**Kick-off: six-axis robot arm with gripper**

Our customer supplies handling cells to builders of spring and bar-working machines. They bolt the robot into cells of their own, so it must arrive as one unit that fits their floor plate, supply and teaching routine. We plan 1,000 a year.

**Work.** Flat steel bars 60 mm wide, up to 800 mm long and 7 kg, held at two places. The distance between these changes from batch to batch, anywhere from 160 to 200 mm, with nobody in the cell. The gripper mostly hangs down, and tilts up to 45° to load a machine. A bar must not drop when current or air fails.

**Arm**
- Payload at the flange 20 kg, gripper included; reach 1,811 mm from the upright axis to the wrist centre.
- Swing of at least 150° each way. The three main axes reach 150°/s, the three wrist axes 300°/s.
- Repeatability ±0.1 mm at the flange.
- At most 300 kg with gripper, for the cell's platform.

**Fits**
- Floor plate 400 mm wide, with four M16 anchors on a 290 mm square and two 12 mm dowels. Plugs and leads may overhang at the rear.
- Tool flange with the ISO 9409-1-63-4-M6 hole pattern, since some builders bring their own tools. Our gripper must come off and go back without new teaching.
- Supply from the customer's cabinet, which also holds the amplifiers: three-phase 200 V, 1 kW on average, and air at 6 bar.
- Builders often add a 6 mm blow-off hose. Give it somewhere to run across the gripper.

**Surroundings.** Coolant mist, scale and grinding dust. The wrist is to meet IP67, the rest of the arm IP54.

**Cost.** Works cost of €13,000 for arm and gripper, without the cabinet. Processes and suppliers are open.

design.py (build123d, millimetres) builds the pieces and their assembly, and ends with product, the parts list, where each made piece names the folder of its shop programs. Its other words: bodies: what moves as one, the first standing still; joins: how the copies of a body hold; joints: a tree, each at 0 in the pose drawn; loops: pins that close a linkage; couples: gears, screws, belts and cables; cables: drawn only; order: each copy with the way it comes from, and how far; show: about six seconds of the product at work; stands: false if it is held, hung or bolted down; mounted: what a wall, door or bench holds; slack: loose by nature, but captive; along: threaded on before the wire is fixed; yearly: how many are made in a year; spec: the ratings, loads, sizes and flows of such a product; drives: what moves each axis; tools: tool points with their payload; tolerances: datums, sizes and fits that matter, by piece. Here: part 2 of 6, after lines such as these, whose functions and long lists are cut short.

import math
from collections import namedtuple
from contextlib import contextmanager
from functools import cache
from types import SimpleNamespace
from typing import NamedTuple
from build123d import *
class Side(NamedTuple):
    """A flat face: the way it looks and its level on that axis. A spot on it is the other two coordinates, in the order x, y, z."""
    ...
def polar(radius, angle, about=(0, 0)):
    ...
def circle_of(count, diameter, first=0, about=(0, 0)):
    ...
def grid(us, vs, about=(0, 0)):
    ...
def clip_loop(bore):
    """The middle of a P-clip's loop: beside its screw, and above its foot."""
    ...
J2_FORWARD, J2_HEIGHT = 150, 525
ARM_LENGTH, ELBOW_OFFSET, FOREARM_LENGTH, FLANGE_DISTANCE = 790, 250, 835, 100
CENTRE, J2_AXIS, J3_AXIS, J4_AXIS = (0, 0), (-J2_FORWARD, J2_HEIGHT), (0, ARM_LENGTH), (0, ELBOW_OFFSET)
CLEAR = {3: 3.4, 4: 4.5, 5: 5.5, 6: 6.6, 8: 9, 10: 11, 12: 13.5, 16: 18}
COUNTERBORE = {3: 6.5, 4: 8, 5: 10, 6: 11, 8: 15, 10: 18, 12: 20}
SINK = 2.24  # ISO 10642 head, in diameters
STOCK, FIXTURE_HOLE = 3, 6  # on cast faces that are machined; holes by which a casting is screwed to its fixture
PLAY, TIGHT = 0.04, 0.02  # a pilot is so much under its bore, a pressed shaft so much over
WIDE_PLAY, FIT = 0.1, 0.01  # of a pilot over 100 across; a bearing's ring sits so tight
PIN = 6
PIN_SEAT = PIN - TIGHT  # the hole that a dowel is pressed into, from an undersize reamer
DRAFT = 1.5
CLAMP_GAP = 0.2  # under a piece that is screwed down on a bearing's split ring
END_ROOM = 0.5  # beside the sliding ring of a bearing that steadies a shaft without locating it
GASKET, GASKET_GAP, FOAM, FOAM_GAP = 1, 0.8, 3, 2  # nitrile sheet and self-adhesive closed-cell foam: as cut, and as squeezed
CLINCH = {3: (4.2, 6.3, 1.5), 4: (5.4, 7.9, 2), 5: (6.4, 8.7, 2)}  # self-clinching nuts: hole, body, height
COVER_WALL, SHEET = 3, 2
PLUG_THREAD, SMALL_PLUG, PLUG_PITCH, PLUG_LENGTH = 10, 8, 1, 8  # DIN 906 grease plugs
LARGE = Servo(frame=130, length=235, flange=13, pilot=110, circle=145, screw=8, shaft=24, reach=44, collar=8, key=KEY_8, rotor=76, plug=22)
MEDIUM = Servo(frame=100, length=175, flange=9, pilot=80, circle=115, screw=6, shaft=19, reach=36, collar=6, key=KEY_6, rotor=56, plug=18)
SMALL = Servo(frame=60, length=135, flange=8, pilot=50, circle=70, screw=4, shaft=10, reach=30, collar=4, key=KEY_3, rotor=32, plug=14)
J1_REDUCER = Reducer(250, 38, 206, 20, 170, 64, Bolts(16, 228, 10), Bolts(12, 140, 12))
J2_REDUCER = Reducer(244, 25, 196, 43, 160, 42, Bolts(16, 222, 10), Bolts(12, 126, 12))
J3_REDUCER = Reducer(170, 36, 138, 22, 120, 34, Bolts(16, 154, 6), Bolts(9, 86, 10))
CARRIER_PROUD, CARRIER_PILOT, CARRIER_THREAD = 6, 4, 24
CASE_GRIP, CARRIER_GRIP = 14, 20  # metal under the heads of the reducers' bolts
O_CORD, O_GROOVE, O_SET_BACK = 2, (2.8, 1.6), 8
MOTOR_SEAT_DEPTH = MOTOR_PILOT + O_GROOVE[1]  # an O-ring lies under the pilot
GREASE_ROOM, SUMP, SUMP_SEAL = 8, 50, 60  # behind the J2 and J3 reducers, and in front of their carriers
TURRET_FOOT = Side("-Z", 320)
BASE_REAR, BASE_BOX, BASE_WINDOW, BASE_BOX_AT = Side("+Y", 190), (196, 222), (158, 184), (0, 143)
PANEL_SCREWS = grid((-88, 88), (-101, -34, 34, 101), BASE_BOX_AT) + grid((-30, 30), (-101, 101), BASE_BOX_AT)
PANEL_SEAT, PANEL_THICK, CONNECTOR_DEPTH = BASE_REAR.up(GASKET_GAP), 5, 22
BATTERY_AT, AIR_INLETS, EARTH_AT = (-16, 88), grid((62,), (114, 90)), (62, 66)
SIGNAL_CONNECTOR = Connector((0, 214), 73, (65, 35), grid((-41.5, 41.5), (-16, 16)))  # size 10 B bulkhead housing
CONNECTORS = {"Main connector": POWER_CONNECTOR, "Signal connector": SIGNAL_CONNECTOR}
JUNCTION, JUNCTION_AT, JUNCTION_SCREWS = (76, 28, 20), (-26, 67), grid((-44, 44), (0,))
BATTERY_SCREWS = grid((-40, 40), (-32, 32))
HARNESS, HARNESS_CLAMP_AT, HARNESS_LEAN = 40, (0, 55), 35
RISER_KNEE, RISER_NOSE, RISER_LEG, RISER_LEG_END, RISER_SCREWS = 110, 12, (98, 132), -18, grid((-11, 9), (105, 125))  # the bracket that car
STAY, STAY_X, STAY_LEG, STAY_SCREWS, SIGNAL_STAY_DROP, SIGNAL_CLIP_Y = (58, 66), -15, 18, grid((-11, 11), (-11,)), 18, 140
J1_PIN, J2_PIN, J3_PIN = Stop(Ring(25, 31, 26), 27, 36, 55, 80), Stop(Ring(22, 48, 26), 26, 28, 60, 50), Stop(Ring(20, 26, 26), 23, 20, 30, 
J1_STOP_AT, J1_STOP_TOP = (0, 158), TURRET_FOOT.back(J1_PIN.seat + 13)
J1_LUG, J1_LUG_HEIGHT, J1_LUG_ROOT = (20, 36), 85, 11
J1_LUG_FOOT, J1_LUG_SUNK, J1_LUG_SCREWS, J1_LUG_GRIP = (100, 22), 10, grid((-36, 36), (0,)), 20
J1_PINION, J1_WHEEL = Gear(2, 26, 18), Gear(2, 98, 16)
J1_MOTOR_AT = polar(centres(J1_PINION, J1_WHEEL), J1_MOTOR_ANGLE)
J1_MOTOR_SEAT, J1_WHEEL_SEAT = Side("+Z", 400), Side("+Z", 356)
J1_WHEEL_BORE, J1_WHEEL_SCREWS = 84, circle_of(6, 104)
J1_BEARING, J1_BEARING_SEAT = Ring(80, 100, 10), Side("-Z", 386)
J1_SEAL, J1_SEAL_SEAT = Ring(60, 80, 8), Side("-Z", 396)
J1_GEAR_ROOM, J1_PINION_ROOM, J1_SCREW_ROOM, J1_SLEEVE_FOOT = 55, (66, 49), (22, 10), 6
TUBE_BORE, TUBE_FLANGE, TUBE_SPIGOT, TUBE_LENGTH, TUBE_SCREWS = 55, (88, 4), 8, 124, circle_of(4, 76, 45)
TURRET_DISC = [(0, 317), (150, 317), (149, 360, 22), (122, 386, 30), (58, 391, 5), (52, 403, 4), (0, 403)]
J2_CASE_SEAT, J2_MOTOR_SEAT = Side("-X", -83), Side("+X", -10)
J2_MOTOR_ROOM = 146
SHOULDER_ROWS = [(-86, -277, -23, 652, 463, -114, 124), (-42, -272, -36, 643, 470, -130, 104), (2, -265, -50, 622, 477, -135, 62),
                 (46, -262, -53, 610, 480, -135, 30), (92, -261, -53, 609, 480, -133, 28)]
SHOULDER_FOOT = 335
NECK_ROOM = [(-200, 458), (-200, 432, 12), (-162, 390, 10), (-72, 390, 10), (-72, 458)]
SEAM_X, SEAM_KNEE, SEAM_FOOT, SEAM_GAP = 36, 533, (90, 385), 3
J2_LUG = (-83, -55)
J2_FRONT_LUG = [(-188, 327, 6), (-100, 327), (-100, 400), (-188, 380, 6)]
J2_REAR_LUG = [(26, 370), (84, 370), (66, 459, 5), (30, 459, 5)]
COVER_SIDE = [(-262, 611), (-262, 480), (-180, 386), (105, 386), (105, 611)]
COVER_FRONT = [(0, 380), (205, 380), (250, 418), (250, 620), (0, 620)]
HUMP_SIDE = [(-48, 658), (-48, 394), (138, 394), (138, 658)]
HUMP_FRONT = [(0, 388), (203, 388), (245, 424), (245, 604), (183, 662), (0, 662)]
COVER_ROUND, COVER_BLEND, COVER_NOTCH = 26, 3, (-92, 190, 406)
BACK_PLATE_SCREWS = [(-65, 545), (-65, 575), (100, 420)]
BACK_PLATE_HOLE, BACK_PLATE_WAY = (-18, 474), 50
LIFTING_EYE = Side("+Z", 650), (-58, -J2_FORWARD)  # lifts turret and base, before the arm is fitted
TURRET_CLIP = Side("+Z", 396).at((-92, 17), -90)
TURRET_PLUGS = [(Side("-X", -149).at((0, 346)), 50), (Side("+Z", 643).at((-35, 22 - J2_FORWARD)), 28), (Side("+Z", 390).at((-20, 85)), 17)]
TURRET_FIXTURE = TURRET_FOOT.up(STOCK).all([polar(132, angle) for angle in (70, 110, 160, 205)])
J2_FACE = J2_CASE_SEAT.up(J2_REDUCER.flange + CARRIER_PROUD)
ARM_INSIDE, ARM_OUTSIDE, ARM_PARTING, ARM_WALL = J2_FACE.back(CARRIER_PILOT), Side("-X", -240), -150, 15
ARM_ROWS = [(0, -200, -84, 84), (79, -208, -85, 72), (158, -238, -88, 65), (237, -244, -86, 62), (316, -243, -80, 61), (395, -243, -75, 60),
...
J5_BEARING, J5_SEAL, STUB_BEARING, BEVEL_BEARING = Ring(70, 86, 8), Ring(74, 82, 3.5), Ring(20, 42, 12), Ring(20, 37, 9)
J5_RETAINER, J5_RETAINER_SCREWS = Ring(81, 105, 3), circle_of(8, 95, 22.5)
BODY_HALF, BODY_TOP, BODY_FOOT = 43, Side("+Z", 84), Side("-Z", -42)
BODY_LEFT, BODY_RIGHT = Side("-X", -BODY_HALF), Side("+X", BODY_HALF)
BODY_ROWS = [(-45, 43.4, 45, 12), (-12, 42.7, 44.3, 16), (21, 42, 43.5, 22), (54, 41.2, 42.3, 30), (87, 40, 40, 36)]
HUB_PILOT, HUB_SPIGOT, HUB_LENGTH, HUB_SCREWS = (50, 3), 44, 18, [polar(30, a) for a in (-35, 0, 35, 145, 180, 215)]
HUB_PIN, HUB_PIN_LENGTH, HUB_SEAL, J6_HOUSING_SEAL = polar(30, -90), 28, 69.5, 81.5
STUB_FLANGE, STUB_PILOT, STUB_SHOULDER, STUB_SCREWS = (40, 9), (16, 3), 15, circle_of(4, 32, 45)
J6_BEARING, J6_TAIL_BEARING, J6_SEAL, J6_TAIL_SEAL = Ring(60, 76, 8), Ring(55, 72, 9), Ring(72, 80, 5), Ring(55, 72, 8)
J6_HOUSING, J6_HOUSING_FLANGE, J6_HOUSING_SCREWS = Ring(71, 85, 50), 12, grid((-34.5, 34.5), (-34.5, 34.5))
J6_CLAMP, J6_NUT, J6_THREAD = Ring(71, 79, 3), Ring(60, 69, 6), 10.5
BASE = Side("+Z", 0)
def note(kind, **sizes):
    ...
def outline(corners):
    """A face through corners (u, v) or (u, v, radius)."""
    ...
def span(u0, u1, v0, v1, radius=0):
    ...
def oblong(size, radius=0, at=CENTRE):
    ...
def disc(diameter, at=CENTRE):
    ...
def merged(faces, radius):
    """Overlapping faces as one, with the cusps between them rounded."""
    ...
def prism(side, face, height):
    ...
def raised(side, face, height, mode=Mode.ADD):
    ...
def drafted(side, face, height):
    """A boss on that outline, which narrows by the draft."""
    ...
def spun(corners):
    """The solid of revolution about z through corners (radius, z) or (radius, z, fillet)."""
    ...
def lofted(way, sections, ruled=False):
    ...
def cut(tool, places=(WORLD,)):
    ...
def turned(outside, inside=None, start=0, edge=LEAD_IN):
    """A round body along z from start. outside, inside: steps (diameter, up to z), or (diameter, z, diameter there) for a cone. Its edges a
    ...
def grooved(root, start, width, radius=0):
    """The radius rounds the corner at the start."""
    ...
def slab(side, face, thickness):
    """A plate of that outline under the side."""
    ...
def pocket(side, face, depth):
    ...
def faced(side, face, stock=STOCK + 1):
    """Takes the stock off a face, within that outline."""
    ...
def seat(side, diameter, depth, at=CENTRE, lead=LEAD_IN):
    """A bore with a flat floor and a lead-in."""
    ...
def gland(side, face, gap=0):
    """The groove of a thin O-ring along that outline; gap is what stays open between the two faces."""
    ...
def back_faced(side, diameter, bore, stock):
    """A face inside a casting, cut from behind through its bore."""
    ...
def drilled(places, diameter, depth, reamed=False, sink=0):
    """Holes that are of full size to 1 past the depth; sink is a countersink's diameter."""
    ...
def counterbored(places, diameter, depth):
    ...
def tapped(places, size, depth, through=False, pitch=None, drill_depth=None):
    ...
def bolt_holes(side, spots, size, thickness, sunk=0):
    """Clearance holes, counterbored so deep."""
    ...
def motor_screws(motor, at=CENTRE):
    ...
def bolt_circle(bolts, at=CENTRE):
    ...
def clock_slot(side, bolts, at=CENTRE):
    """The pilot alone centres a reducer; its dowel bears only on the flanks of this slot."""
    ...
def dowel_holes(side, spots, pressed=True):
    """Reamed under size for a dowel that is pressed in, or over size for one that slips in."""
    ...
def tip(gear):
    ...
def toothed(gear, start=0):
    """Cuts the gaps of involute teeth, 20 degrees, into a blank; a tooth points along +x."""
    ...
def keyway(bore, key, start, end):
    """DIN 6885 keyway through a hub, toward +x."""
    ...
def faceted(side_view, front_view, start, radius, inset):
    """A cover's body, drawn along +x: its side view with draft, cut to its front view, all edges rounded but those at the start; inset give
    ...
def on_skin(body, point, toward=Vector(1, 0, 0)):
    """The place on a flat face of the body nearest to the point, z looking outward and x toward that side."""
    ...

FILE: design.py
# ================================================================ turret
@cache
def shoulder_cover_body(inset=0):
    """The hump blends into the cover, with an even wall round the corner."""
    lumps = [faceted(side, front, 20, COVER_ROUND, inset) for side, front in ((COVER_SIDE, COVER_FRONT), (HUMP_SIDE, HUMP_FRONT))]
    with BuildPart() as body:
        add(lumps)
        edges = body.edges() - body.faces().sort_by(Axis.X)[0].edges()
        fillet([edge for edge in edges if all(lump.shell().distance_to(edge @ 0.5) < 1e-3 for lump in lumps)], COVER_BLEND + inset)
    return body.part


def beyond_seam(gap):
    """Front view of all that lies on the cover's side of the shoulder seam."""
    return outline([(SEAM_X + gap, 760), (SEAM_X + gap, SEAM_KNEE), (SEAM_FOOT[0] + gap, SEAM_FOOT[1]), (SEAM_FOOT[0] + gap, 280), (360, 280), (360, 760)])


@cache
def shoulder_cover_extent():
    """The room in which the cover has walls: past the seam, and clear of the J1 motor's pad."""
    front, reach, top = COVER_NOTCH
    with BuildPart() as extent:
        raised(Side("+Y", -360), beyond_seam(SEAM_GAP), 600)
        add(lofted("+X", [(SEAM_X + SEAM_GAP, span(-46, 240, 280, 760)), (120, span(-52, 240, 280, 760))]))
        cut(lofted("+X", [(0, span(front - 10, 260, 260, top + 10)), (reach, span(front, 260, 260, top))]))
    return extent.part


@cache
def shoulder_cover_screws():
    return [on_skin(shoulder_cover_body(), point) for point in ((55, -270, 540), (90, -236, 440), (55, -J2_FORWARD, 620), (110, 145, 432))]


@cache
def turret_outside():
    sections = [(x, outline([(rear, SHOULDER_FOOT, 4), (rear, top, r), (front, top, r), (front, crease, r), (foot, SHOULDER_FOOT, 4)]))
                for x, front, rear, top, crease, foot, r in SHOULDER_ROWS]
    pad, screws = J1_MOTOR_SEAT.up(STOCK), shoulder_cover_screws()
    with BuildPart() as body:
        add(lofted("+X", sections))
        raised(Side("+Y", -360), beyond_seam(0), 600, Mode.SUBTRACT)
        add(spun(TURRET_DISC))
        raised(pad, oblong((LARGE.frame + 6, LARGE.frame + 6), 16, J1_MOTOR_AT), -26)
        add(pad.at(J1_MOTOR_AT) * spun([(0, -73), (42, -73, 12), (54, -20), (0, -20)]))  # round the pinion
        add(drafted(TURRET_FOOT.up(STOCK).back(), disc(J1_PIN.boss, J1_STOP_AT), J1_STOP_TOP.level - TURRET_FOOT.level + STOCK + 2))
        for lug in (J2_FRONT_LUG, J2_REAR_LUG):
            raised(Side("+X", J2_LUG[0]), outline(lug), J2_LUG[1] - J2_LUG[0])
        raised(LIFTING_EYE[0].up(2), disc(28, LIFTING_EYE[1]), -20)
        add([place * prism(BASE, disc(20), -12) for place, _ in TURRET_PLUGS[1:]])
        add(TURRET_CLIP * prism(BASE, disc(16), -12))
        raised(Side("+X", SEAM_X), oblong((24, 60), 8, (BACK_PLATE_SCREWS[2][0], BACK_PLATE_SCREWS[2][1] - 18)), -16)
        add([place * prism(BASE.up(-COVER_WALL), span(-45, 10, -11, 11, 6), -10) for place in screws[:3]])  # lugs under the cover
        add(screws[3] * prism(BASE.up(-COVER_WALL), oblong((22, 20), 6), -12))
        raised(Side("+Y", 118), span(96, 124, 380, 444, 6), 9)
    return body.part


@cache
def turret_room():
    gear_room, reducer_room = TURRET_FOOT.level + J1_GEAR_ROOM - STOCK, J2_REDUCER.pilot_length + GREASE_ROOM - STOCK
    with BuildPart() as room:
        add(spun([(0, 280), (J1_REDUCER.pilot / 2 - STOCK, 280), (J1_REDUCER.pilot / 2 - STOCK, gear_room, 4), (30, gear_room, 4), (30, 399), (35, 404), (35, 440), (0, 440)]))
        add(J2_CASE_SEAT.at(J2_AXIS) * spun([(0, 40), (J2_REDUCER.pilot / 2 - STOCK, 40), (J2_REDUCER.pilot / 2 - STOCK, -reducer_room, 4), (40, -reducer_room, 4), (40, -90), (0, -90)]))
        raised(J2_MOTOR_SEAT.up(STOCK), oblong((J2_MOTOR_ROOM, J2_MOTOR_ROOM - 4), 18, J2_AXIS), 150)
        raised(J1_MOTOR_SEAT.up(STOCK - J1_PINION_ROOM[1]), disc(J1_PINION_ROOM[0] - 2 * STOCK, J1_MOTOR_AT), 100)
        add(prism(Side("+X", -54), outline(NECK_ROOM), 190) - prism(Side("-X", -16), disc(J2_REDUCER.pilot + 30, J2_AXIS), 60))
    return room.part


def make_turret():
    screws, gear_roof = shoulder_cover_screws(), TURRET_FOOT.up(-J1_GEAR_ROOM)
    with BuildPart() as turret:
        add(turret_outside())
        cut(turret_room())
        drilled(TURRET_FIXTURE, FIXTURE_HOLE, 63)
        faced(TURRET_FOOT, disc(2 * J1_STOP_AT[1] + J1_PIN.boss + 4))
        seat(TURRET_FOOT, J1_REDUCER.pilot, J1_GEAR_ROOM)
        seat(gear_roof, J1_BEARING.outside, J1_BEARING_SEAT.level + END_ROOM - gear_roof.level)
        seat(J1_BEARING_SEAT.up(-END_ROOM), J1_BEARING.outside - 6, 2 - END_ROOM, lead=0)
        seat(J1_SEAL_SEAT.up(J1_SEAL.width), J1_SEAL.outside, J1_SEAL.width)
        seat(J1_SEAL_SEAT, J1_SEAL.bore + 6, 8, lead=0)
        tapped(TURRET_FOOT.all(bolt_circle(J1_REDUCER.case_bolts)), 10, 19)
        clock_slot(TURRET_FOOT, J1_REDUCER.case_bolts)
        seat(TURRET_FOOT, J1_PIN.shank, J1_PIN.seat, J1_STOP_AT)
        bolt_holes(J1_STOP_TOP.up(2), [J1_STOP_AT], 8, J1_STOP_TOP.level + 2 - TURRET_FOOT.level - J1_PIN.seat, 2)
        faced(J1_MOTOR_SEAT, oblong((LARGE.frame + 3, LARGE.frame + 3), 11, J1_MOTOR_AT))
        seat(J1_MOTOR_SEAT, LARGE.pilot, MOTOR_SEAT_DEPTH, J1_MOTOR_AT)
        seat(J1_MOTOR_SEAT.up(-MOTOR_SEAT_DEPTH), J1_PINION_ROOM[0], J1_PINION_ROOM[1] - MOTOR_SEAT_DEPTH, J1_MOTOR_AT, lead=0)
        seat(J1_MOTOR_SEAT.up(-J1_PINION_ROOM[1]), *J1_SCREW_ROOM, J1_MOTOR_AT, lead=0)
        tapped(J1_MOTOR_SEAT.all(motor_screws(LARGE, J1_MOTOR_AT)), LARGE.screw, 14.5)
        faced(J2_CASE_SEAT, span(-284, -16, 322, 660, 12).intersect(disc(262, J2_AXIS)).faces()[0], STOCK + 0.5)
        seat(J2_CASE_SEAT, J2_REDUCER.pilot, J2_REDUCER.pilot_length + GREASE_ROOM, J2_AXIS)
        tapped(J2_CASE_SEAT.all(bolt_circle(J2_REDUCER.case_bolts, J2_AXIS)), 10, 19)
        clock_slot(J2_CASE_SEAT, J2_REDUCER.case_bolts, J2_AXIS)
        faced(J2_MOTOR_SEAT, oblong((LARGE.frame + 4, LARGE.frame + 4), 14, J2_AXIS))
        seat(J2_MOTOR_SEAT, LARGE.pilot, MOTOR_SEAT_DEPTH, J2_AXIS)
        tapped(J2_MOTOR_SEAT.all(motor_screws(LARGE, J2_AXIS)), LARGE.screw, 14.5)
        counterbored([LIFTING_EYE[0].up(2).at(LIFTING_EYE[1])], 30, 2)
        tapped([LIFTING_EYE[0].at(LIFTING_EYE[1])], 10, 19)
        tapped([TURRET_CLIP], 5, 10)
        for places, depth in ((screws[:3], 12), (screws[3:], 10.5)):
            tapped([place * Pos(0, 0, -COVER_WALL) for place in places], 5, depth)
        tapped(Side("+X", SEAM_X).all(BACK_PLATE_SCREWS), 5, 12)
        for place, depth in TURRET_PLUGS:
            tapped([place], PLUG_THREAD, PLUG_LENGTH + 2, pitch=PLUG_PITCH, drill_depth=depth)
    return turret.part


@cache
def shoulder_cover_shell():
    return (shoulder_cover_body() - shoulder_cover_body(COVER_WALL)) & shoulder_cover_extent()


def make_shoulder_cover():
    shell, screws = shoulder_cover_shell(), shoulder_cover_screws()
    with BuildPart() as cover:
        add(shell)
        drilled(screws, 6, COVER_WALL)
    return cover.part


# ================================================================ lower arm
def arm_section(outer, inner, front, rear, radius):
    """Across the arm: widest at the parting, with draft to both sides."""
    out, inn = (abs(x - ARM_PARTING) * math.tan(math.radians(2 * DRAFT)) for x in (outer, inner))
    return outline([(ARM_PARTING, front), (inner, front + inn, 0.6 * radius), (inner, rear - inn, 0.6 * radius),
                    (ARM_PARTING, rear), (outer, rear - out, radius), (outer, front + out, radius)])


def hub_screws(hub):
    return circle_of(4, (hub.pocket + hub.nose) / 2 - 1, 45)


@cache
def arm_outside():
    floor, half = CHANNEL_FLOOR, CHANNEL_WIDTH / 2
    with BuildPart() as body:
        add(lofted("+Z", [(z, arm_section(outer, ARM_INSIDE.level - 1, front, rear, ARM_ROUND)) for z, outer, front, rear in ARM_ROWS]))
        raised(BASE.up(60), outline([(floor, CHANNEL_Y - half, 5), (floor, CHANNEL_Y + half, 5), (-260, CHANNEL_Y + half + 3), (-260, CHANNEL_Y - half - 3)]), 680, Mode.SUBTRACT)
        for hub in (J2_HUB, J3_HUB):
            rim, nose, foot, top = hub.rim / 2, hub.nose / 2, -ARM_INSIDE.level - STOCK, STOCK - hub.face.level
            add(Side("-X", 0).at(hub.at, -90) * spun([(0, foot), (rim - 1.5, foot), (rim, -ARM_PARTING), (rim - 1, 164, 8), (nose + 1.5, 165, 3), (nose, top, 6), (0, top)]))
        add(J2_STOP.at(J2_STOP_AT) * spun([(0, -30), (36, -30), (35, -26), (J2_PIN.boss / 2 + 1, -23, 6), (J2_PIN.boss / 2, STOCK), (0, STOCK)]))
        add(lofted("+X", [(ARM_INSIDE.level - 5, oblong((44, 42), 8, ARM_LUG_AT)), (ARM_LUG.level, oblong((36, 36), 6, ARM_LUG_AT))]))
    return body.part


@cache
def arm_room():
    sections = [(z, arm_section(max(outer, CHANNEL_FLOOR) + ARM_WALL, ARM_INSIDE.level - 1 - ARM_WALL, front + ARM_WALL, rear - ARM_WALL, 14)) for z, outer, front, rear in ARM_ROWS]
    with BuildPart() as room:
        add(lofted("+Z", sections))
        raised(Side("+X", -260), span(-100, 100, 76, ARM_LENGTH - 58), 200, Mode.INTERSECT)
        for hub in (J2_HUB, J3_HUB):
            raised(Side("+X", -260), disc(hub.nose, hub.at), 200, Mode.SUBTRACT)
        cut(spun([(0, -J2_PIN.seat - 8), (J2_PIN.boss / 2, -J2_PIN.seat - 8, 8), (J2_PIN.boss / 2 + 4, 0), (0, 0)]), [J2_STOP.at(J2_STOP_AT)])  # the stop's boss goes on inside
        add([place * spun([(0, -25), (ARM_CORE_HOLE / 2 + 1, -25), (ARM_CORE_HOLE / 2 - 2, 45), (0, 45)]) for place in Side("-X", CHANNEL_FLOOR).all(ARM_CORE_HOLES)])
    return room.part


def make_lower_arm():
    with BuildPart() as arm:
        add(arm_outside())
        cut(arm_room())
        cut(arm_dishes())
        for hub, reducer in ((J2_HUB, J2_REDUCER), (J3_HUB, J3_REDUCER)):
            floor = J2_FACE.up(CARRIER_GRIP)
            faced(ARM_INSIDE, disc(hub.rim + 4, hub.at))
            seat(ARM_INSIDE, reducer.carrier, CARRIER_PILOT, hub.at)
            clock_slot(J2_FACE.back(), reducer.carrier_bolts, hub.at)
            seat(J2_FACE.back(), SUMP_SEAL, O_GROOVE[1], hub.at, lead=0)
            faced(hub.face, disc(hub.nose - 2, hub.at), 8)
            faced(floor, (disc(hub.pocket - 5, hub.at) - disc(hub.pocket - 49, hub.at)).faces()[0], 6)
            bolt_holes(floor, bolt_circle(reducer.carrier_bolts, hub.at), reducer.carrier_bolts.size, CARRIER_GRIP)
            tapped([place * Pos(spot) for place in [hub.face.at(hub.at)] for spot in hub_screws(hub)], 5, 12)
        pocket(ARM_INSIDE, span(-40, 40, -J2_HUB.rim / 2 - 24, 1.8 - J2_HUB.rim / 2, 11), ARM_INSIDE.level - ARM_PARTING + 1)  # a flat where the gate was
        tapped(HUB_PLUGS, PLUG_THREAD, PLUG_LENGTH + 2, pitch=PLUG_PITCH, drill_depth=CARRIER_GRIP)
        faced(J2_STOP, disc(J2_PIN.boss + 8, J2_STOP_AT))
        seat(J2_STOP, J2_PIN.shank, J2_PIN.seat, J2_STOP_AT)
        faced(ARM_OUTSIDE, span(-80, 80, 150, 640, 12), 6)
        tapped(ARM_OUTSIDE.all(CHANNEL_SCREWS), 5, 12)
        tapped(Side("-X", CHANNEL_FLOOR).all(grid((HARNESS_Y + CLIP_REACH,), HARNESS_CLAMPS)), 5, 10)
        tapped([ARM_EARTH], 4, 9)
    return arm.part


@cache
def arm_dishes():
    """The hollows of the two hubs: outside for the reducers' bolts, inside for grease."""
    floor, sump = J2_FACE.up(CARRIER_GRIP + 2), J2_FACE.up(6).back()
    return Compound([side.at(hub.at, -90) * spun([(0, 0), (d / 2 - 2, 0, 3), (d / 2, deep), (0, deep)]) for hub in (J2_HUB, J3_HUB) for side, d, deep in ((floor, hub.pocket, 90), (sump, SUMP, 15))])


# ================================================================ elbow
@cache
def elbow_cover_body(inset=0):
    return faceted(ELBOW_COVER_SIDE, ELBOW_COVER_FRONT, -50, ELBOW_COVER_ROUND, inset)


@cache
def elbow_cover_extent():
    """The cover closes the casing's right side and reaches under it as far as the fin."""
    fin, side = ELBOW_FIN[1] + 1, ELBOW_HALF + 2
    return prism(Side("+Y", -160), outline([(fin, -220), (260, -220), (260, 320), (side, 320), (side, ELBOW_FLOOR - 1), (fin, ELBOW_FLOOR - 7)]), 320)


@cache
def elbow_cover_screws():
    """The x of each place points along its lug, away from the casing."""
    return [on_skin(elbow_cover_body(), (x, y, z)) * Rot(0, 0, droop if y > 0 else -droop) for y in (-95, 95) for x, z, droop, _ in ELBOW_LUGS]


def gear_case(foot, inset=0):
    """The outline of the J4 gear case, from that height up."""
    face = outline([(x, foot) for x, _ in GEAR_CASE[:2]] + GEAR_CASE[2:])
    return Face(face.outer_wire().offset_2d(-inset)) if inset else face


@cache
def elbow_outside():
    left, screws = J3_CASE_SEAT.level, elbow_cover_screws()
    fin = elbow_cover_body() & prism(Side("+X", ELBOW_FIN[0]), span(-100, 100, -160, ELBOW_FLOOR + 14), ELBOW_FIN[1] - ELBOW_FIN[0])
    with BuildPart() as body:
        raised(J4_BACK.up(STOCK), gear_case(20), 1 - ELBOW_HALF - J4_BACK.level - STOCK)
        fillet(body.faces().sort_by(Axis.Y)[0].edges(), 6)
        add(lofted("+X", [(left + 1, span(-ELBOW_HALF, ELBOW_HALF, ELBOW_FLOOR, ELBOW_HALF, 60)), (ELBOW_FIN[0] - 2, span(-ELBOW_HALF, ELBOW_HALF, ELBOW_FLOOR, ELBOW_HALF, 16)),
                          (ELBOW_HALF + 0.5, span(-ELBOW_HALF, ELBOW_HALF, ELBOW_FLOOR, ELBOW_HALF, 16))], ruled=True))
        raised(J3_CASE_SEAT.up(STOCK), disc(J3_REDUCER.outside + 2).intersect(span(-99, 99, -99, ELBOW_HALF)).faces()[0], -40)
        raised(J4_FRONT.up(STOCK), disc(RETAINER.outside + 2, J4_AXIS), -14)
        add(fin)
        raised(J3_CASE_SEAT, oblong((J3_PIN.boss + 40, J3_PIN.boss), J3_PIN.boss / 2, (J3_STOPS[0][0] + 20, J3_STOPS[0][1])), -J3_PIN.seat - 7)  # the ear of the front stop pin
        raised(BOX_PAD.up(STOCK), span(-PAD_HALF, PAD_HALF, -79, -21, 3), -26)
        add([place * prism(BASE.up(-COVER_WALL), span(-lug[-1], 9, -10, 10, 6), -9) for place, lug in zip(screws, 2 * ELBOW_LUGS)])
    return body.part


@cache
def elbow_clips():
    """On the casing and on the hood; each clip's loop lies under its screw."""
    return [on_skin(body, (-ELBOW_HALF, *at), Vector(0, 0, -1)) for body, at in zip((elbow_outside(), hood_outside()), ELBOW_CLIPS)]


def j4_gear_room(inset=0):
    return merged([disc(tip(J4_GEAR) + 4 - 2 * inset, J4_AXIS), disc(tip(J4_WHEEL) + 6 - 2 * inset, COUNTER_AT), disc(34 - 2 * inset, J4_MOTOR_AT)], 6)


@cache
def elbow_room():
    floor = STOCK - J3_REDUCER.pilot_length - GREASE_ROOM
    with BuildPart() as room:
        raised(J3_MOTOR_SEAT.up(STOCK), oblong(J3_MOTOR_ROOM, 14), 140)
        add(J3_CASE_SEAT.at() * spun([(0, 40), (J3_REDUCER.pilot / 2 - STOCK, 40), (J3_REDUCER.pilot / 2 - STOCK, floor, 4), (30, floor, 4), (30, -70), (0, -70)]))
        raised(J4_ROOM_FLOOR.up(STOCK), j4_gear_room(STOCK), 80)
        raised(J4_BACK.up(-12), span(-35, 61, 74, 134, 10), -40)
        raised(J4_FRONT.up(40), disc(RETAINER.bore - 2 * STOCK, J4_AXIS), -80)
    return room.part

def make_elbow_casing():
    screws, shoulder = elbow_cover_screws(), J4_BEARING_FACE.up(J4_BEARING.width).back()
    with BuildPart() as casing:
        add(elbow_outside())
        cut(elbow_room())
        faced(J3_CASE_SEAT, disc(J3_REDUCER.outside + 6))
        seat(J3_CASE_SEAT, J3_REDUCER.pilot, J3_REDUCER.pilot_length + GREASE_ROOM)
        tapped(J3_CASE_SEAT.all(bolt_circle(J3_REDUCER.case_bolts)), 6, 18)
        clock_slot(J3_CASE_SEAT, J3_REDUCER.case_bolts)
        for at in J3_STOPS:
            seat(J3_CASE_SEAT, J3_PIN.shank - 2 * TIGHT, J3_PIN.seat, at)
        faced(J3_MOTOR_SEAT, oblong((MEDIUM.frame + 2, MEDIUM.frame + 2), 11))
        seat(J3_MOTOR_SEAT, MEDIUM.pilot, MOTOR_SEAT_DEPTH)
        tapped(J3_MOTOR_SEAT.all(motor_screws(MEDIUM)), MEDIUM.screw, 13)
        faced(J4_FRONT, disc(RETAINER.outside + 6, J4_AXIS))
        seat(J4_FRONT, J4_BEARING.outside, shoulder.level - J4_FRONT.level, J4_AXIS)
        seat(shoulder, RETAINER.bore, 11, J4_AXIS, lead=0)
        gland(J4_FRONT, disc(RETAINER_SEAL, J4_AXIS), CLAMP_GAP)
        faced(BOX_PAD, span(-52, 52, -86, -14, 11))
        tapped(BOX_PAD.all(BOX_SCREWS), 6, 12)
        faced(J4_BACK, span(-96, 96, ELBOW_HALF + 1, 340, 12))
        pocket(J4_BACK, j4_gear_room(), J4_BACK.level - J4_ROOM_FLOOR.level)
        seat(J4_ROOM_FLOOR, THRUST_WASHER.outside + THRUST_PLAY, THRUST_SUNK, COUNTER_AT, lead=0)
        seat(THRUST_SEAT, NEEDLE_OD - TIGHT, NEEDLE_L + NEEDLE_SUNK, COUNTER_AT)
        tapped([J4_FRONT.at(J4_AXIS) * Pos(spot) for spot in RETAINER_SCREWS], 5, 14)
        tapped(J4_BACK.all(LID_SCREWS), 5, 15)
        dowel_holes(J4_BACK, LID_DOWELS)
        tapped([place * Pos(0, 0, -COVER_WALL) for place in screws], 5, 12)
        tapped(elbow_clips()[:1], 5, 10)
        for place, depth in ELBOW_PLUGS:
            tapped([place], PLUG_THREAD, PLUG_LENGTH + 2, pitch=PLUG_PITCH, drill_depth=depth)
    return casing.part


@cache
def elbow_cover_shell():
    return (elbow_cover_body() - elbow_cover_body(COVER_WALL)) & elbow_cover_extent()


def make_elbow_cover():
    shell, screws = elbow_cover_shell(), elbow_cover_screws()
    with BuildPart() as cover:
        add(shell)
        drilled(screws, 6, COVER_WALL)
    return cover.part


@cache
def gear_lid_outside():
    with BuildPart() as body:
        add(drafted(J4_BACK.up(-STOCK), gear_case(LID_FOOT), LID_THICK + 2 * STOCK))
        add(lofted("+Y", [(LID_BACK.level, oblong((SMALL.frame + 6, SMALL.frame + 6), 8, J4_MOTOR_AT)), (J4_MOTOR_SEAT.level + STOCK, oblong((SMALL.frame + 4, SMALL.frame + 4), 7, J4_MOTOR_AT))]))
        cut(spun([(0, 0), (6, 0), (7, 12), (0, 12)]), LID_JACKS)
    return body.part


@cache
def gear_lid_room():
    return prism(LID_BACK.up(40), disc(J4_TAIL_SEAL.outside - 2 * STOCK, J4_AXIS), -LID_THICK - 80)


def make_gear_lid():
    inside = J4_BACK.back()
    with BuildPart() as lid:
        add(gear_lid_outside())
        cut(gear_lid_room())
        faced(inside, span(-90, 90, LID_FOOT - 6, 340, 12))
        faced(LID_BACK, (span(-90, 90, LID_FOOT - 24, 340, 12) - oblong((SMALL.frame + 7, SMALL.frame + 7), 8, J4_MOTOR_AT)).faces()[0])
        tapped(LID_JACKS, 6, LID_THICK - 7 + STOCK, through=True)
        faced(J4_MOTOR_SEAT, oblong((SMALL.frame + 12, SMALL.frame + 12), 12, J4_MOTOR_AT))
        seat(inside, J4_TAIL_BEARING.outside - FIT, J4_TAIL_BEARING.width, J4_AXIS)
        seat(inside.up(-J4_TAIL_BEARING.width), J4_TAIL_SEAL.outside, LID_THICK - J4_TAIL_BEARING.width + 1, J4_AXIS)
        seat(inside, COUNTER_BEARING.outside, COUNTER_BEARING.width + COUNTER_PLAY, COUNTER_AT)
        seat(inside.up(-COUNTER_BEARING.width - COUNTER_PLAY), COUNTER_BEARING.outside - 5, 1, COUNTER_AT, lead=0)
        dowel_holes(inside, LID_DOWELS, pressed=False)
        seat(J4_MOTOR_SEAT, SMALL.pilot, MOTOR_SEAT_DEPTH, J4_MOTOR_AT)
        seat(J4_MOTOR_SEAT.up(-MOTOR_SEAT_DEPTH), J4_PINION_BEARING.outside, SMALL.collar + J4_PINION_TEETH - J4_PINION_NECK[1] + 0.5 - MOTOR_SEAT_DEPTH, J4_MOTOR_AT)
        seat(inside, J4_PINION_BEARING.outside - 4, 8, J4_MOTOR_AT, lead=0)
        tapped(J4_MOTOR_SEAT.all(motor_screws(SMALL, J4_MOTOR_AT)), SMALL.screw, 10)
        bolt_holes(inside, LID_SCREWS, 5, LID_THICK - 6)
        counterbored(LID_BACK.all(LID_SCREWS), COUNTERBORE[5], 6)
        tapped(LID_BACK.all(HOOD_PILLARS), 6, PILLAR_STUD + 2)
    return lid.part


def hood_corners(narrow, foot, fall=0, radius=12):
    """The gear case's outline, so much narrower, from that height up."""
    left, right, top = GEAR_CASE[3][0] + narrow, GEAR_CASE[2][0] - narrow, GEAR_CASE[2][1] - narrow - fall
    waist, crown = GEAR_CASE[0][0] + narrow, GEAR_CASE[2][2] - narrow
    return [(waist, foot, radius), (right, foot, radius), (right, top, crown), (left, top, crown), (left, *GEAR_CASE[4][1:]), (waist, *GEAR_CASE[5][1:])]


HOOD_EDGE, HOOD_MOUTH = hood_corners(0.5, HOOD_FOOT + 0.5), hood_corners(HOOD_FLANGE, HOOD_FOOT + HOOD_WALL + 0.5)


def hood_body(inset):
    """A cup with the gear case's outline; its back falls away."""
    def section(narrow, fall):
        return outline(hood_corners(inset + narrow, HOOD_FOOT + inset + 0.45 * narrow, fall, 12 - inset))

    with BuildPart() as body:
        add(lofted("+Y", [(HOOD_RIM.level - STOCK - inset, section(0, 0)), (HOOD_REAR.level - inset, section(8, HOOD_FALL))], ruled=True))
        fillet(body.faces().sort_by(Axis.Y)[-1].edges(), 10 - inset)
    return body.part


@cache
def hood_outside():
    return hood_body(0)


@cache
def hood_room():
    """Behind the rim a flange stands inward, and carries the gasket past the heads of the lid's screws."""
    boss = spun([(0, -4), (8, -4), (7, 2), (0, 2)])
    flange = prism(HOOD_RIM.up(-HOOD_WALL), (span(-99, 99, 0, 400) - outline(HOOD_MOUTH)).faces()[0], 30)
    half, deep = CLIP_RIB[0] / 2, CLIP_RIB[1]
    clip_rib = elbow_clips()[1] * prism(BASE, span(-half, half, ELBOW_CLIPS[1][0] - HOOD_REAR.level, half, 4), -deep)
    return hood_body(HOOD_WALL) - [flange, clip_rib, *(place * boss for place in LID_BACK.up(PILLAR).back().all(HOOD_PILLARS))]


@cache
def hood_ways():
    return [on_skin(hood_outside(), point) for point in HOOD_WAYS]


def make_elbow_hood():
    inside, ways = LID_BACK.up(PILLAR).back(), hood_ways()
    with BuildPart() as hood:
        add(hood_outside())
        cut(hood_room())
        faced(HOOD_RIM, span(-90, 90, HOOD_FOOT - 6, 340, 12))
        drilled(ways, INLET_GROMMET.hole, CROWN_WALL)
        tapped(elbow_clips()[1:], 5, 10)
        counterbored(inside.up(2).all(HOOD_PILLARS), PILLAR_D + 2, 2)
        bolt_holes(inside, HOOD_PILLARS, 6, HOOD_REAR.level - inside.level)
        seat(HOOD_REAR.back(HOOD_WALL), HOOD_GLAND.outside + 0.5, HOOD_WALL + 0.5, HOOD_INLET_AT, lead=0)
    return hood.part


def make_hood_gasket():
    return blank(outline(HOOD_EDGE), FOAM, [outline(HOOD_MOUTH)])


# ================================================================ forearm
def forearm_sections(inset):
    sections = []
    for y, left, *sizes in FOREARM_ROWS:
        left, (right, half, round_left, round_right) = left + inset, (size - inset for size in sizes)
        lean = half * math.tan(math.radians(DRAFT))
        sections.append((y, outline([(right, 0), (right - lean, half, round_right), (left + lean, half, round_left), (left, 0), (left + lean, -half, round_left), (right - lean, -half, round_right)])))
    return sections


@cache
def forearm_outside():
    right = FOREARM_ROWS[-1][2] - FOREARM_WALL
    with BuildPart() as body:
        add(lofted("+Y", forearm_sections(0)))
        raised(FOREARM_FRONT.up(STOCK), outline(WRIST_FLANGE), -WRIST_FLANGE_THICK - STOCK)
        for y, z in BRACKET_PADS:
            pad = span(right - 4, BRACKET_PAD.level + STOCK, y - CONDUIT_BRACKET[1] / 2, y + CONDUIT_BRACKET[1] / 2, 3)
            add([drafted(BASE, pad, 5), drafted(BASE.back(), pad, 10 - z)])
        add(lofted("+Z", [(40, oblong((HATCH_SIZE[0] + 6, HATCH_SIZE[1] + 6), 17, HATCH_AT)), (HATCH.level + STOCK, oblong((HATCH_SIZE[0] + 2, HATCH_SIZE[1] + 2), 15, HATCH_AT))]))
    return body.part


@cache
def forearm_room():
    sections, bulkhead = forearm_sections(FOREARM_WALL), FOREARM_ROOT.up(-FOREARM_PILOT - FOREARM_GRIP - 2)
    with BuildPart() as room:
        add(lofted("+Y", sections))
        raised(bulkhead, oblong((200, 200)), 40, Mode.SUBTRACT)
        raised(Side("-Y", sections[-1][0]), sections[-1][1], 50)
        raised(bulkhead.up(-5), disc(PASSAGE - 4), 70)
        raised(HATCH.up(35), oblong(HATCH_WINDOW, 12, HATCH_AT), -60)
    return room.part


def make_forearm():
    with BuildPart() as forearm:
        add(forearm_outside())
        cut(forearm_room())
        faced(HATCH, oblong((HATCH_SIZE[0] + 10, HATCH_SIZE[1] + 10), 15, HATCH_AT))
        tapped([HATCH.at(HATCH_AT) * Pos(spot) for spot in HATCH_SCREWS], 5, 9, through=True)
        for at in BRACKET_PADS:
            faced(BRACKET_PAD, oblong((CONDUIT_BRACKET[1] + 10, 50), 11, at))
            tapped(BRACKET_PAD.all(moved(BRACKET_SCREWS, at)), 5, 9, drill_depth=10.5)
        faced(FOREARM_ROOT, disc(132))
        seat(FOREARM_ROOT, J4_SEAL.bore, FOREARM_PILOT)
        seat(FOREARM_ROOT.up(-FOREARM_PILOT), PASSAGE + 2, FOREARM_GRIP + 3)
        back_faced(FOREARM_ROOT.back(FOREARM_PILOT + FOREARM_GRIP), 86, PASSAGE + 2, 4)
        drilled(FOREARM_ROOT.up(-FOREARM_PILOT).all(FOREARM_SCREWS), CLEAR[8], FOREARM_GRIP + 2)
        dowel_holes(FOREARM_ROOT.up(-FOREARM_PILOT), [FOREARM_PIN], pressed=False)
        faced(FOREARM_FRONT, span(-114, 66, -70, 70, 12))
        tapped(FOREARM_FRONT.all(WRIST_SCREWS), 6, WRIST_FLANGE_THICK, through=True)
        drilled(FOREARM_FRONT.all(WRIST_DOWELS), PIN, 8, reamed=True)
    return forearm.part


# ================================================================ fork and wrist body
def cheek(face, radius, edge):
    with BuildPart() as body:
        raised(face.up(STOCK), outline([(-radius, -radius, radius), (90, -radius), (90, radius), (-radius, radius, radius)]), SLOT_HALF - abs(face.level) - STOCK)
        fillet(body.edges().filter_by(Axis.X, reverse=True) - body.faces().sort_by(Axis.Y)[-1].edges(), edge)
    return body.part


@cache
def fork_outside():
    def section(left, tall, right, low, rounds):
        return outline([(left, -tall, rounds[0]), (-36, -tall, 30), (right, -low, rounds[1]), (right, low, rounds[1]), (-36, tall, 30), (left, tall, rounds[0])])

    cheeks = [cheek(LEFT_CHEEK, LEFT_RADIUS, 4), cheek(RIGHT_CHEEK, RIGHT_RADIUS, 6)]
    flank = [(SLOT_HALF + 0.5, 0), (SLOT_HALF + 0.5, SLOT_DEPTH - SLOT_CROWN, 15)]
    with BuildPart() as body:
        add(lofted("+Y", [(y, section(*sizes)) for y, *sizes in FORK_ROWS]))
        raised(BASE.up(-80), outline([*flank, (0, SLOT_DEPTH, 100), *((-x, *rest) for x, *rest in flank[::-1])]), 160, Mode.SUBTRACT)
        raised(FORK_BACK.up(STOCK), outline(WRIST_FLANGE), -24)
        add(cheeks)
        for x, z in WRIST_SCREWS:  # flutes for the driver
            half = SPOT_FACE / 2 + 1
            flute = span(x - (40 if x < LEFT_CHEEK.level else half), x + half, *sorted((z - math.copysign(half, z), 2 * z)), half - 0.5)
            raised(WRIST_SCREW_SEAT.up(1.5), flute, 70, Mode.SUBTRACT)
    return body.part


def spur_room(inset=0):
    face = outline([(-101, -43, 24), (-37, -43, 12), (-37, 24, 12), (-43, 51, 9), (-101, 51, 24)])
    return Face(face.outer_wire().offset_2d(-inset)) if inset else face


def spur_seal():
    return Face(spur_room().outer_wire().offset_2d(SPUR_SEAL))


@cache
def fork_room():
    floor = HYPOID_FLOOR.up(STOCK)
    with BuildPart() as room:
        add(floor.at() * spun([(0, -30), (J5_SEAL.bore / 2 - 1, -30), (J5_SEAL.bore / 2 - 1, 0), (HYPOID_ROOM / 2 - STOCK, 0, 3), (HYPOID_ROOM / 2 - STOCK, 70), (0, 70)]))
        raised(RIGHT_CHEEK.up(40), disc(STUB_BEARING.outside - 2 * STOCK), -150)
        raised(SPUR_FLOOR.up(STOCK), spur_room(STOCK), 70)
        raised(Side("+Y", SLOT_DEPTH + 10), span(-27, 11, -40, 40, 10), 69)
        for at in (J5_PINION_AT, J6_PINION_AT):
            raised(SPUR_FLOOR.up(STOCK + 1), disc(CARTRIDGE.outside - 2 * STOCK, at), CARTRIDGE_FLANGE - CARTRIDGE.width - 2)
    return room.part


def make_wrist_fork():
    pinions, floor = (J5_PINION_AT, J6_PINION_AT), HYPOID_FLOOR.up(-CLAMP_GAP)
    with BuildPart() as fork:
        add(fork_outside())
        cut(fork_room())
        faced(LEFT_CHEEK, disc(2 * LEFT_RADIUS + 2))
        seat(LEFT_CHEEK, HYPOID_ROOM, floor.level - LEFT_CHEEK.level)
        seat(floor, J5_BEARING.outside, J5_BEARING.width - CLAMP_GAP)
        seat(HYPOID_FLOOR.up(-J5_BEARING.width), J5_SEAL.outside, J5_SEAL.width)
        seat(HYPOID_FLOOR.up(-J5_BEARING.width - J5_SEAL.width), J5_SEAL.bore + 3, 3, lead=0)
        tapped(floor.all(J5_RETAINER_SCREWS), 3, 8)
        tapped([LEFT_COVER * Pos(spot) for spot in LEFT_COVER_SCREWS], 4, 9)
        faced(RIGHT_CHEEK, disc(2 * RIGHT_RADIUS + 2))
        seat(RIGHT_CHEEK, STUB_BEARING.outside - FIT, RIGHT_CHEEK.level - SLOT_HALF + 1)
        tapped(RIGHT_CHEEK.all(RIGHT_CAP_SCREWS), 4, 9)
        faced(FORK_BACK, span(-114, 66, -70, 70, 12))
        pocket(FORK_BACK, spur_room(), FORK_BACK.level - SPUR_FLOOR.level)
        gland(FORK_BACK, spur_seal())
        for at, ears in CARTRIDGES.values():
            seat(SPUR_FLOOR, CARTRIDGE.outside, CARTRIDGE.width - CARTRIDGE_FLANGE + 1, at)
            tapped(SPUR_FLOOR.all(circle_of(2, CARTRIDGE_BOLTS.circle, ears, at)), CARTRIDGE_BOLTS.size, 12)
        drilled(SPUR_FLOOR.up(CARTRIDGE_FLANGE - CARTRIDGE.width - 1).all(pinions), PINION_COLLAR[0] + 2, 31)
        drilled(FORK_BACK.all(WRIST_SCREWS), CLEAR[6], FORK_BACK.level - WRIST_SCREW_SEAT.level + 2)
        counterbored(WRIST_SCREW_SEAT.up(1.5).all(WRIST_SCREWS), SPOT_FACE, 1.5)
        tapped(FORK_BACK.all(PLATE_SCREWS), 5, 13)
        drilled(FORK_BACK.all(WRIST_DOWELS), PIN_SEAT, 7, reamed=True)
    return fork.part


@cache
def wrist_body_outside():
    with BuildPart() as body:
        add(lofted("+Z", [(z, oblong((2 * wide, 2 * deep), radius)) for z, wide, deep, radius in BODY_ROWS]))
        raised(BODY_LEFT.up(2), disc(J5_SEAL.bore + 4), -24)
        raised(BODY_RIGHT.up(2), disc(2 * RIGHT_RADIUS - 6), -24)
    return body.part


@cache
def wrist_body_room():
    return spun([(0, -80), (35.5, -80), (35.5, -19), (29, -18), (29, 120), (0, 120)])


def make_wrist_body():
    with BuildPart() as body:
        add(wrist_body_outside())
        cut(wrist_body_room())
        faced(BODY_FOOT, oblong((96, 96), 12))
        seat(BODY_FOOT, J6_CLAMP.outside, J6_CLAMP.width)
        seat(BODY_FOOT.up(-J6_CLAMP.width), *BEVEL_ROOM, lead=0)
        tapped(BODY_FOOT.all(J6_HOUSING_SCREWS), 5, 15)
        faced(BODY_TOP, oblong((96, 96), 12))
        seat(BODY_TOP, J6_TAIL_BEARING.outside - FIT, J6_TAIL_SEAL.width + J6_TAIL_BEARING.width + 1)
        seat(BODY_TOP.up(-J6_TAIL_SEAL.width - J6_TAIL_BEARING.width - 1), J6_TAIL_BEARING.outside - 5, 1, lead=0)
        faced(BODY_LEFT, disc(J5_SEAL.bore + 8))
        seat(BODY_LEFT, HUB_PILOT[0], 30)
        tapped(BODY_LEFT.all(HUB_SCREWS), 5, 12.5)
        drilled([BODY_LEFT.at() * Pos(HUB_PIN)], PIN_SEAT, 9, reamed=True)
        gland(BODY_LEFT, disc(HUB_SEAL))
        faced(BODY_RIGHT, disc(2 * RIGHT_RADIUS))
        seat(BODY_RIGHT, STUB_PILOT[0], STUB_PILOT[1] + 1)
        tapped(BODY_RIGHT.all(STUB_SCREWS), 4, 8.5)
    return body.part


# ================================================================ sheet covers and the valve box
def blank(face, thickness, holes):
    """A flat sheet piece on z = 0, less the faces of its holes."""
    with BuildPart() as sheet:
        raised(BASE, face, thickness)
        if holes:
            cut(Compound([prism(BASE, hole, thickness) for hole in holes]))
    note("blank", face=face, holes=holes, thickness=thickness)
    return sheet.part


def discs(diameter, spots, about=CENTRE):
    return [disc(diameter, (u + about[0], v + about[1])) for u, v in spots]


def moved(spots, by, back=CENTRE):
    return [(u + by[0] - back[0], v + by[1] - back[1]) for u, v in spots]


def panel_outline():
    return oblong((BASE_BOX[0] - 2, BASE_BOX[1] - 2), 11, BASE_BOX_AT)


def make_panel_gasket():
    return blank(panel_outline(), GASKET, [*discs(CLEAR[5], PANEL_SCREWS), oblong(BASE_WINDOW, 12, BASE_BOX_AT)])


def make_connector_panel():
    holes = [*discs(CLEAR[5], PANEL_SCREWS), *(oblong(c.cut_out, 2, c.at) for c in CONNECTORS.values()), disc(10, BATTERY_AT), *discs(14.5, AIR_INLETS)]
    patterns = [*((c.screws, c.at) for c in CONNECTORS.values()), (BATTERY_SCREWS, BATTERY_AT), (JUNCTION_SCREWS, JUNCTION_AT), (STAY_SCREWS, (STAY_X, SIGNAL_STAY.position.Z))]
    sheet = blank(panel_outline(), PANEL_THICK, holes)
    with BuildPart() as panel:
        add(sheet)
        tapped(BASE.up(PANEL_THICK).all([EARTH_AT, *RISER_SCREWS, *(spot for pattern in patterns for spot in moved(*pattern))]), 4, PANEL_THICK, through=True)
    return panel.part


def make_back_plate():
    shape = outline([(-50, 405, 3), (137, 405, 3), (137, 657, 26), (-47, 657, 26), (-47, 588, 3), (-74, 588, 5), (-74, 535, 5), (-50, 535, 2)])
    return blank(shape, SHEET, [*discs(CLEAR[6], BACK_PLATE_SCREWS), disc(BACK_PLATE_WAY, BACK_PLATE_HOLE)])


def make_channel_cover():
    return blank(oblong(CHANNEL_COVER, 14), SHEET, discs(CLEAR[5], CHANNEL_COVER_HOLES))


def make_shoulder_cap():
    return blank(disc(J2_HUB.nose - 3), SHEET, discs(CLEAR[5], hub_screws(J2_HUB)))


def make_elbow_cap():
    return blank(disc(J3_HUB.nose - 3), SHEET, discs(CLEAR[5], hub_screws(J3_HUB)))


def make_forearm_cover():
    return blank(oblong(HATCH_SIZE, 14), SHEET, discs(CLEAR[5], HATCH_SCREWS))


def make_hatch_gasket():
    return blank(oblong(HATCH_SIZE, 14), GASKET, [*discs(CLEAR[5], HATCH_SCREWS), oblong(HATCH_WINDOW, 12)])


def skirts(size, drops, foot=0, t=SHEET):
    """A sheet under z = 0 with its edges bent down: drops at the front, right, rear and left. The right one may end in a foot."""
    bend = 2 * t
    raised(BASE, oblong((size[0] - 2 * bend, size[1] - 2 * bend)), -t)
    for k, drop in enumerate(drops):
        out, long = size[1 - k % 2] / 2, size[k % 2] - 2 * bend
        end = [(out, t - drop, t), (out + foot, t - drop), (out + foot, -drop), (out - t, -drop, bend)] if foot and k == 1 else [(out, -drop), (out - t, -drop)]
        if drop:
            add(Rot(0, 0, 90 * k - 90) * prism(Side("+Y", -long / 2), outline([(out - bend - 1, 0), (out, 0, bend), *end, (out - t, -t, t), (out - bend - 1, -t)]), long))


SIGNAL_STAY = Pos(STAY_X, PANEL_SEAT.level - STAY[1] / 2, SIGNAL_CONNECTOR.at[1] - SIGNAL_STAY_DROP)
STAY_CLIP = (-clip_loop(LEAD_CLIP)[0], SIGNAL_CLIP_Y - SIGNAL_STAY.position.Y)


def make_harness_bracket():
    with BuildPart() as bracket:
        skirts(STAY, (0, 0, STAY_LEG, 0))
        for hole in discs(CLEAR[4], STAY_SCREWS):
            raised(Side("+Y", STAY[1] / 2), hole, -SHEET, Mode.SUBTRACT)
        raised(BASE, disc(CLINCH[5][0], STAY_CLIP), -SHEET, Mode.SUBTRACT)
    return bracket.part


RISER_WEB, RISER_CLIP = Side("-X", clip_loop(HARNESS)[1]), polar(clip_loop(HARNESS)[0], HARNESS_LEAN, HARNESS_CLAMP_AT)


def riser_strap(rear):
    """Side view of the riser bracket: level over the junction block's wires, then down to the clamp."""
    (y, z), (low, high), nose = RISER_CLIP, RISER_LEG, RISER_NOSE
    return outline([(rear, low), (rear, high), (RISER_KNEE, high, 20), (y - nose, z + nose, 6), (y - nose, z - nose, 6), (y + nose, z - nose, 20), (RISER_KNEE + nose, low, 20)])


def make_riser_bracket():
    t, web, rear = BRACKET_SHEET, RISER_WEB.level, PANEL_SEAT.level
    with BuildPart() as bracket:
        raised(BASE, outline([(web, 0), (web + t, 0), (web + t, rear, 2 * t), (RISER_LEG_END, rear), (RISER_LEG_END, rear - t), (web, rear - t, t)]), RISER_LEG[1])
        raised(Side("+X", RISER_LEG_END), riser_strap(rear), web + t - RISER_LEG_END, Mode.INTERSECT)
        plain_holes(PANEL_SEAT, RISER_SCREWS, CLEAR[4], t)
        plain_holes(RISER_WEB, [RISER_CLIP], CLINCH[5][0], t)
    return bracket.part


BRACKET_PLACES = [Pos(BRACKET_PAD.level + CONDUIT_BRACKET[0] / 2, y, z + BRACKET_RISE) for y, z in BRACKET_PADS]
BRACKET_BLANK, HOLDER_AT = (CONDUIT_BRACKET[0], CONDUIT_BRACKET[1] + 4 * BRACKET_SHEET), (HOLDER_X - BRACKET_PLACES[0].position.X, 0)


def make_conduit_bracket():
    with BuildPart() as bracket:
        skirts(BRACKET_BLANK, (0, 0, 0, BRACKET_LEG), t=BRACKET_SHEET)
        plain_holes(Side("-X", -CONDUIT_BRACKET[0] / 2), moved(BRACKET_SCREWS, (0, -BRACKET_RISE)), CLEAR[5], BRACKET_SHEET)
        plain_holes(BASE, moved(HOLDER_SCREWS, HOLDER_AT), CLINCH[5][0], BRACKET_SHEET)
    return bracket.part


def make_retractor_spring():
    with BuildPart() as spring:
        add(make_ring(RETRACTOR))
    return spring.part


def make_box_saddle():
    """The floor of the valve box, whose skirts reach down round the J4 barrel."""
    with BuildPart() as saddle:
        skirts(BOX, (SADDLE_SKIRT, SADDLE_SKIRT, 0, SADDLE_SKIRT), SADDLE_FOOT)
        raised(Side("-Y", -BOX[1] / 2), disc(SADDLE_ARCH, (-BOX_AT[0], ELBOW_OFFSET - BOX_DECK.level)), -SHEET, Mode.SUBTRACT)
        raised(Side("+X", BOX[0] / 2), disc(GLAND + 0.5, (CONDUIT_Y, CONDUIT_OUTLET)), -SHEET, Mode.SUBTRACT)
        raised(BASE.up(-SADDLE_SKIRT), disc(GLAND, (CONDUIT_GUIDE, CONDUIT_Y)), SHEET, Mode.SUBTRACT)
        for hole in saddle_holes():
            raised(BASE, hole, -SHEET, Mode.SUBTRACT)
    return saddle.part

def saddle_holes():
    ways = [disc(d, *moved([at], CENTRE, BOX_AT)) for d, at in ((INLET_GROMMET.hole, BOX_INLET), (OUTLET_GROMMET.hole, BOX_OUTLET), (BOX_VENT, BOX_VENT_AT))]
    return [*discs(CLEAR[6], moved(BOX_SCREWS, CENTRE, BOX_AT)), *ways, *discs(CLINCH[3][0], DECK_NUTS), *discs(CLINCH[4][0], BOX_POSTS)]


DECK_NUTS = [*moved(VALVE_SCREWS, VALVE_AT, BOX_AT), *moved(BOARD_HOLES, BOARD_AT, BOX_AT), *moved(COUPLER_SCREWS, COUPLER_AT, BOX_AT)]


@cache
def box_lid_body(inset=0):
    """Its rim lies on z = 0; inset gives the room inside."""
    with BuildPart() as body:
        extrude(oblong([size - 2 * inset for size in BOX_LID], BOX_ROUND - inset), amount=BOX_POST - FOAM_GAP + COVER_WALL - inset, dir=(0, 0, 1), taper=DRAFT)
        fillet(body.edges().group_by(Axis.Z)[-1], 1.5 * COVER_WALL - inset)
    return body.part


def make_box_lid():
    outside, room = box_lid_body(), box_lid_body(COVER_WALL)
    with BuildPart() as lid:
        add(outside)
        cut(room)
        bolt_holes(BASE.up(BOX_POST - FOAM_GAP + COVER_WALL), BOX_POSTS, 4, COVER_WALL)
    return lid.part


def make_box_gasket():
    edge, mouth = (oblong([size + 2 * out for size in BOX_LID], BOX_ROUND + out) for out in (1, 1 - BOX_GASKET))
    return blank(edge, FOAM, [mouth])


def make_valve_board():
    return blank(oblong(BOARD), BOARD_THICK, discs(3.2, BOARD_HOLES))


# ================================================================ J1 and J4 gearing
def make_j1_stop_block():
    """A post on a wide foot, which lies in a slot of the base. In a crash it bends over at 30 to 44 kN, and takes up 900 J in 35 degrees."""
    post, foot, high = J1_LUG[0] / 2, J1_LUG_FOOT[0] / 2, J1_LUG_FOOT[1]
    half = [(foot, 0, 1), (foot, high, 1), (post, high, J1_LUG_ROOT), (post, J1_LUG_HEIGHT, 1)]
    with BuildPart() as block:
        slab(Side("+Y", J1_LUG[1] / 2), outline(half + [(-x, z, r) for x, z, r in half[::-1]]), J1_LUG[1])
        bolt_holes(BASE.up(high), J1_LUG_SCREWS, 12, high, high - J1_LUG_GRIP)
    return block.part


def stop_pin_blank(stop, fit):
    """Its shank lies under z = 0, so much over its bore; a head keeps the sleeve on."""
    neck, _, long = stop.sleeve
    turned([(stop.shank + fit, 0 if stop.shank > neck else long), (stop.head, long + 2)], start=-stop.seat, edge=0.8)
    if stop.shank > neck:
        grooved(neck, 0, long, (stop.head - neck) / 2)


def make_j1_stop_pin():
    """It slips into the grey iron, which a press fit would strain, and a screw draws it up."""
    with BuildPart() as pin:
        stop_pin_blank(J1_PIN, -PLAY)
        tapped([BASE.back(J1_PIN.seat).at()], 8, 16)
    return pin.part


def pressed_stop_pin(stop, fit):
    with BuildPart() as pin:
        stop_pin_blank(stop, fit)
        tapped([BASE.up(stop.sleeve.width + 2).at()], 8, 10)  # for a puller
    return pin.part


def make_j2_stop_pin():
    return pressed_stop_pin(J2_PIN, J2_PIN_TIGHT)


def make_stop_pin():
    return pressed_stop_pin(J3_PIN, 0)


def make_cable_tube():
    diameter, thick = TUBE_FLANGE
    with BuildPart() as tube:
        turned([(diameter, 0), (J1_REDUCER.bore - PLAY, TUBE_SPIGOT), (J1_SEAL.bore, TUBE_LENGTH)], [(TUBE_BORE, TUBE_LENGTH)], -thick, edge=1)
        grooved(J1_REDUCER.bore - 2 * O_GROOVE[1], (TUBE_SPIGOT - O_GROOVE[0]) / 2, O_GROOVE[0])
        bolt_holes(BASE.back(thick), TUBE_SCREWS, 5, thick)
    return tube.part


def make_j1_centre_gear():
    with BuildPart() as gear:
        turned([(tip(J1_WHEEL), J1_WHEEL.width)], [(J1_WHEEL_BORE, J1_WHEEL.width)])
        drilled(BASE.up(J1_WHEEL.width).all(J1_WHEEL_SCREWS), CLEAR[5], J1_WHEEL.width, sink=5 * SINK)
        toothed(J1_WHEEL)
    return gear.part


J1_PINION_LENGTH = LARGE.reach - LARGE.collar + 1


def make_j1_pinion():
    hub = J1_PINION_LENGTH - J1_PINION.width
    with BuildPart() as pinion:
        turned([(42, hub), (tip(J1_PINION), J1_PINION_LENGTH)], [(LARGE.shaft, J1_PINION_LENGTH)])
        keyway(LARGE.shaft, LARGE.key, 0, J1_PINION_LENGTH)
        toothed(J1_PINION, hub)
    return pinion.part


def make_j4_spindle():
    shoulder, tail_step = BASE.up(J4_BEARING.width - 0.1), J4_BACK.level - J4_BEARING_FACE.level - END_ROOM
    with BuildPart() as spindle:
        turned([(J4_SEAL.bore - PLAY, 0), (J4_BEARING.bore, shoulder.level), (J4_TAIL_BEARING.bore + 2 - PLAY, tail_step), (J4_TAIL_BEARING.bore, SPINDLE_TAIL)],
               [(PASSAGE, SPINDLE_TAIL)], -SPINDLE_HEAD)
        tapped(BASE.back(SPINDLE_HEAD).all(FOREARM_SCREWS), 8, 18)
        dowel_holes(BASE.back(SPINDLE_HEAD), [FOREARM_PIN])
        tapped(shoulder.all(J4_GEAR_SCREWS), 5, 11)
    return spindle.part


def make_j4_retainer():
    spigot = J4_BEARING_FACE.level - J4_FRONT.level + CLAMP_GAP
    with BuildPart() as retainer:
        turned([(J4_BEARING.outside - WIDE_PLAY, spigot), (RETAINER.outside, RETAINER.width)], [(RETAINER.bore - 4, 2), (RETAINER.bore, RETAINER.width)], edge=0.8)
        drilled(BASE.up(RETAINER.width).all(RETAINER_SCREWS), CLEAR[5], RETAINER.width - spigot, sink=5 * SINK)
    return retainer.part


def make_j4_gear():
    hub = J4_GEAR_HUB[1]
    with BuildPart() as gear:
        turned([J4_GEAR_HUB, (tip(J4_GEAR), hub + J4_GEAR.width)], [(J4_TAIL_BEARING.bore + 2, J4_GEAR_WEB), (84, hub + J4_GEAR.width)])
        bolt_holes(BASE.back(), J4_GEAR_SCREWS, 5, J4_GEAR_WEB)
        toothed(J4_GEAR, hub)
    return gear.part


COUNTER_WHEEL = COUNTER_TEETH + J4_COUNTER.width
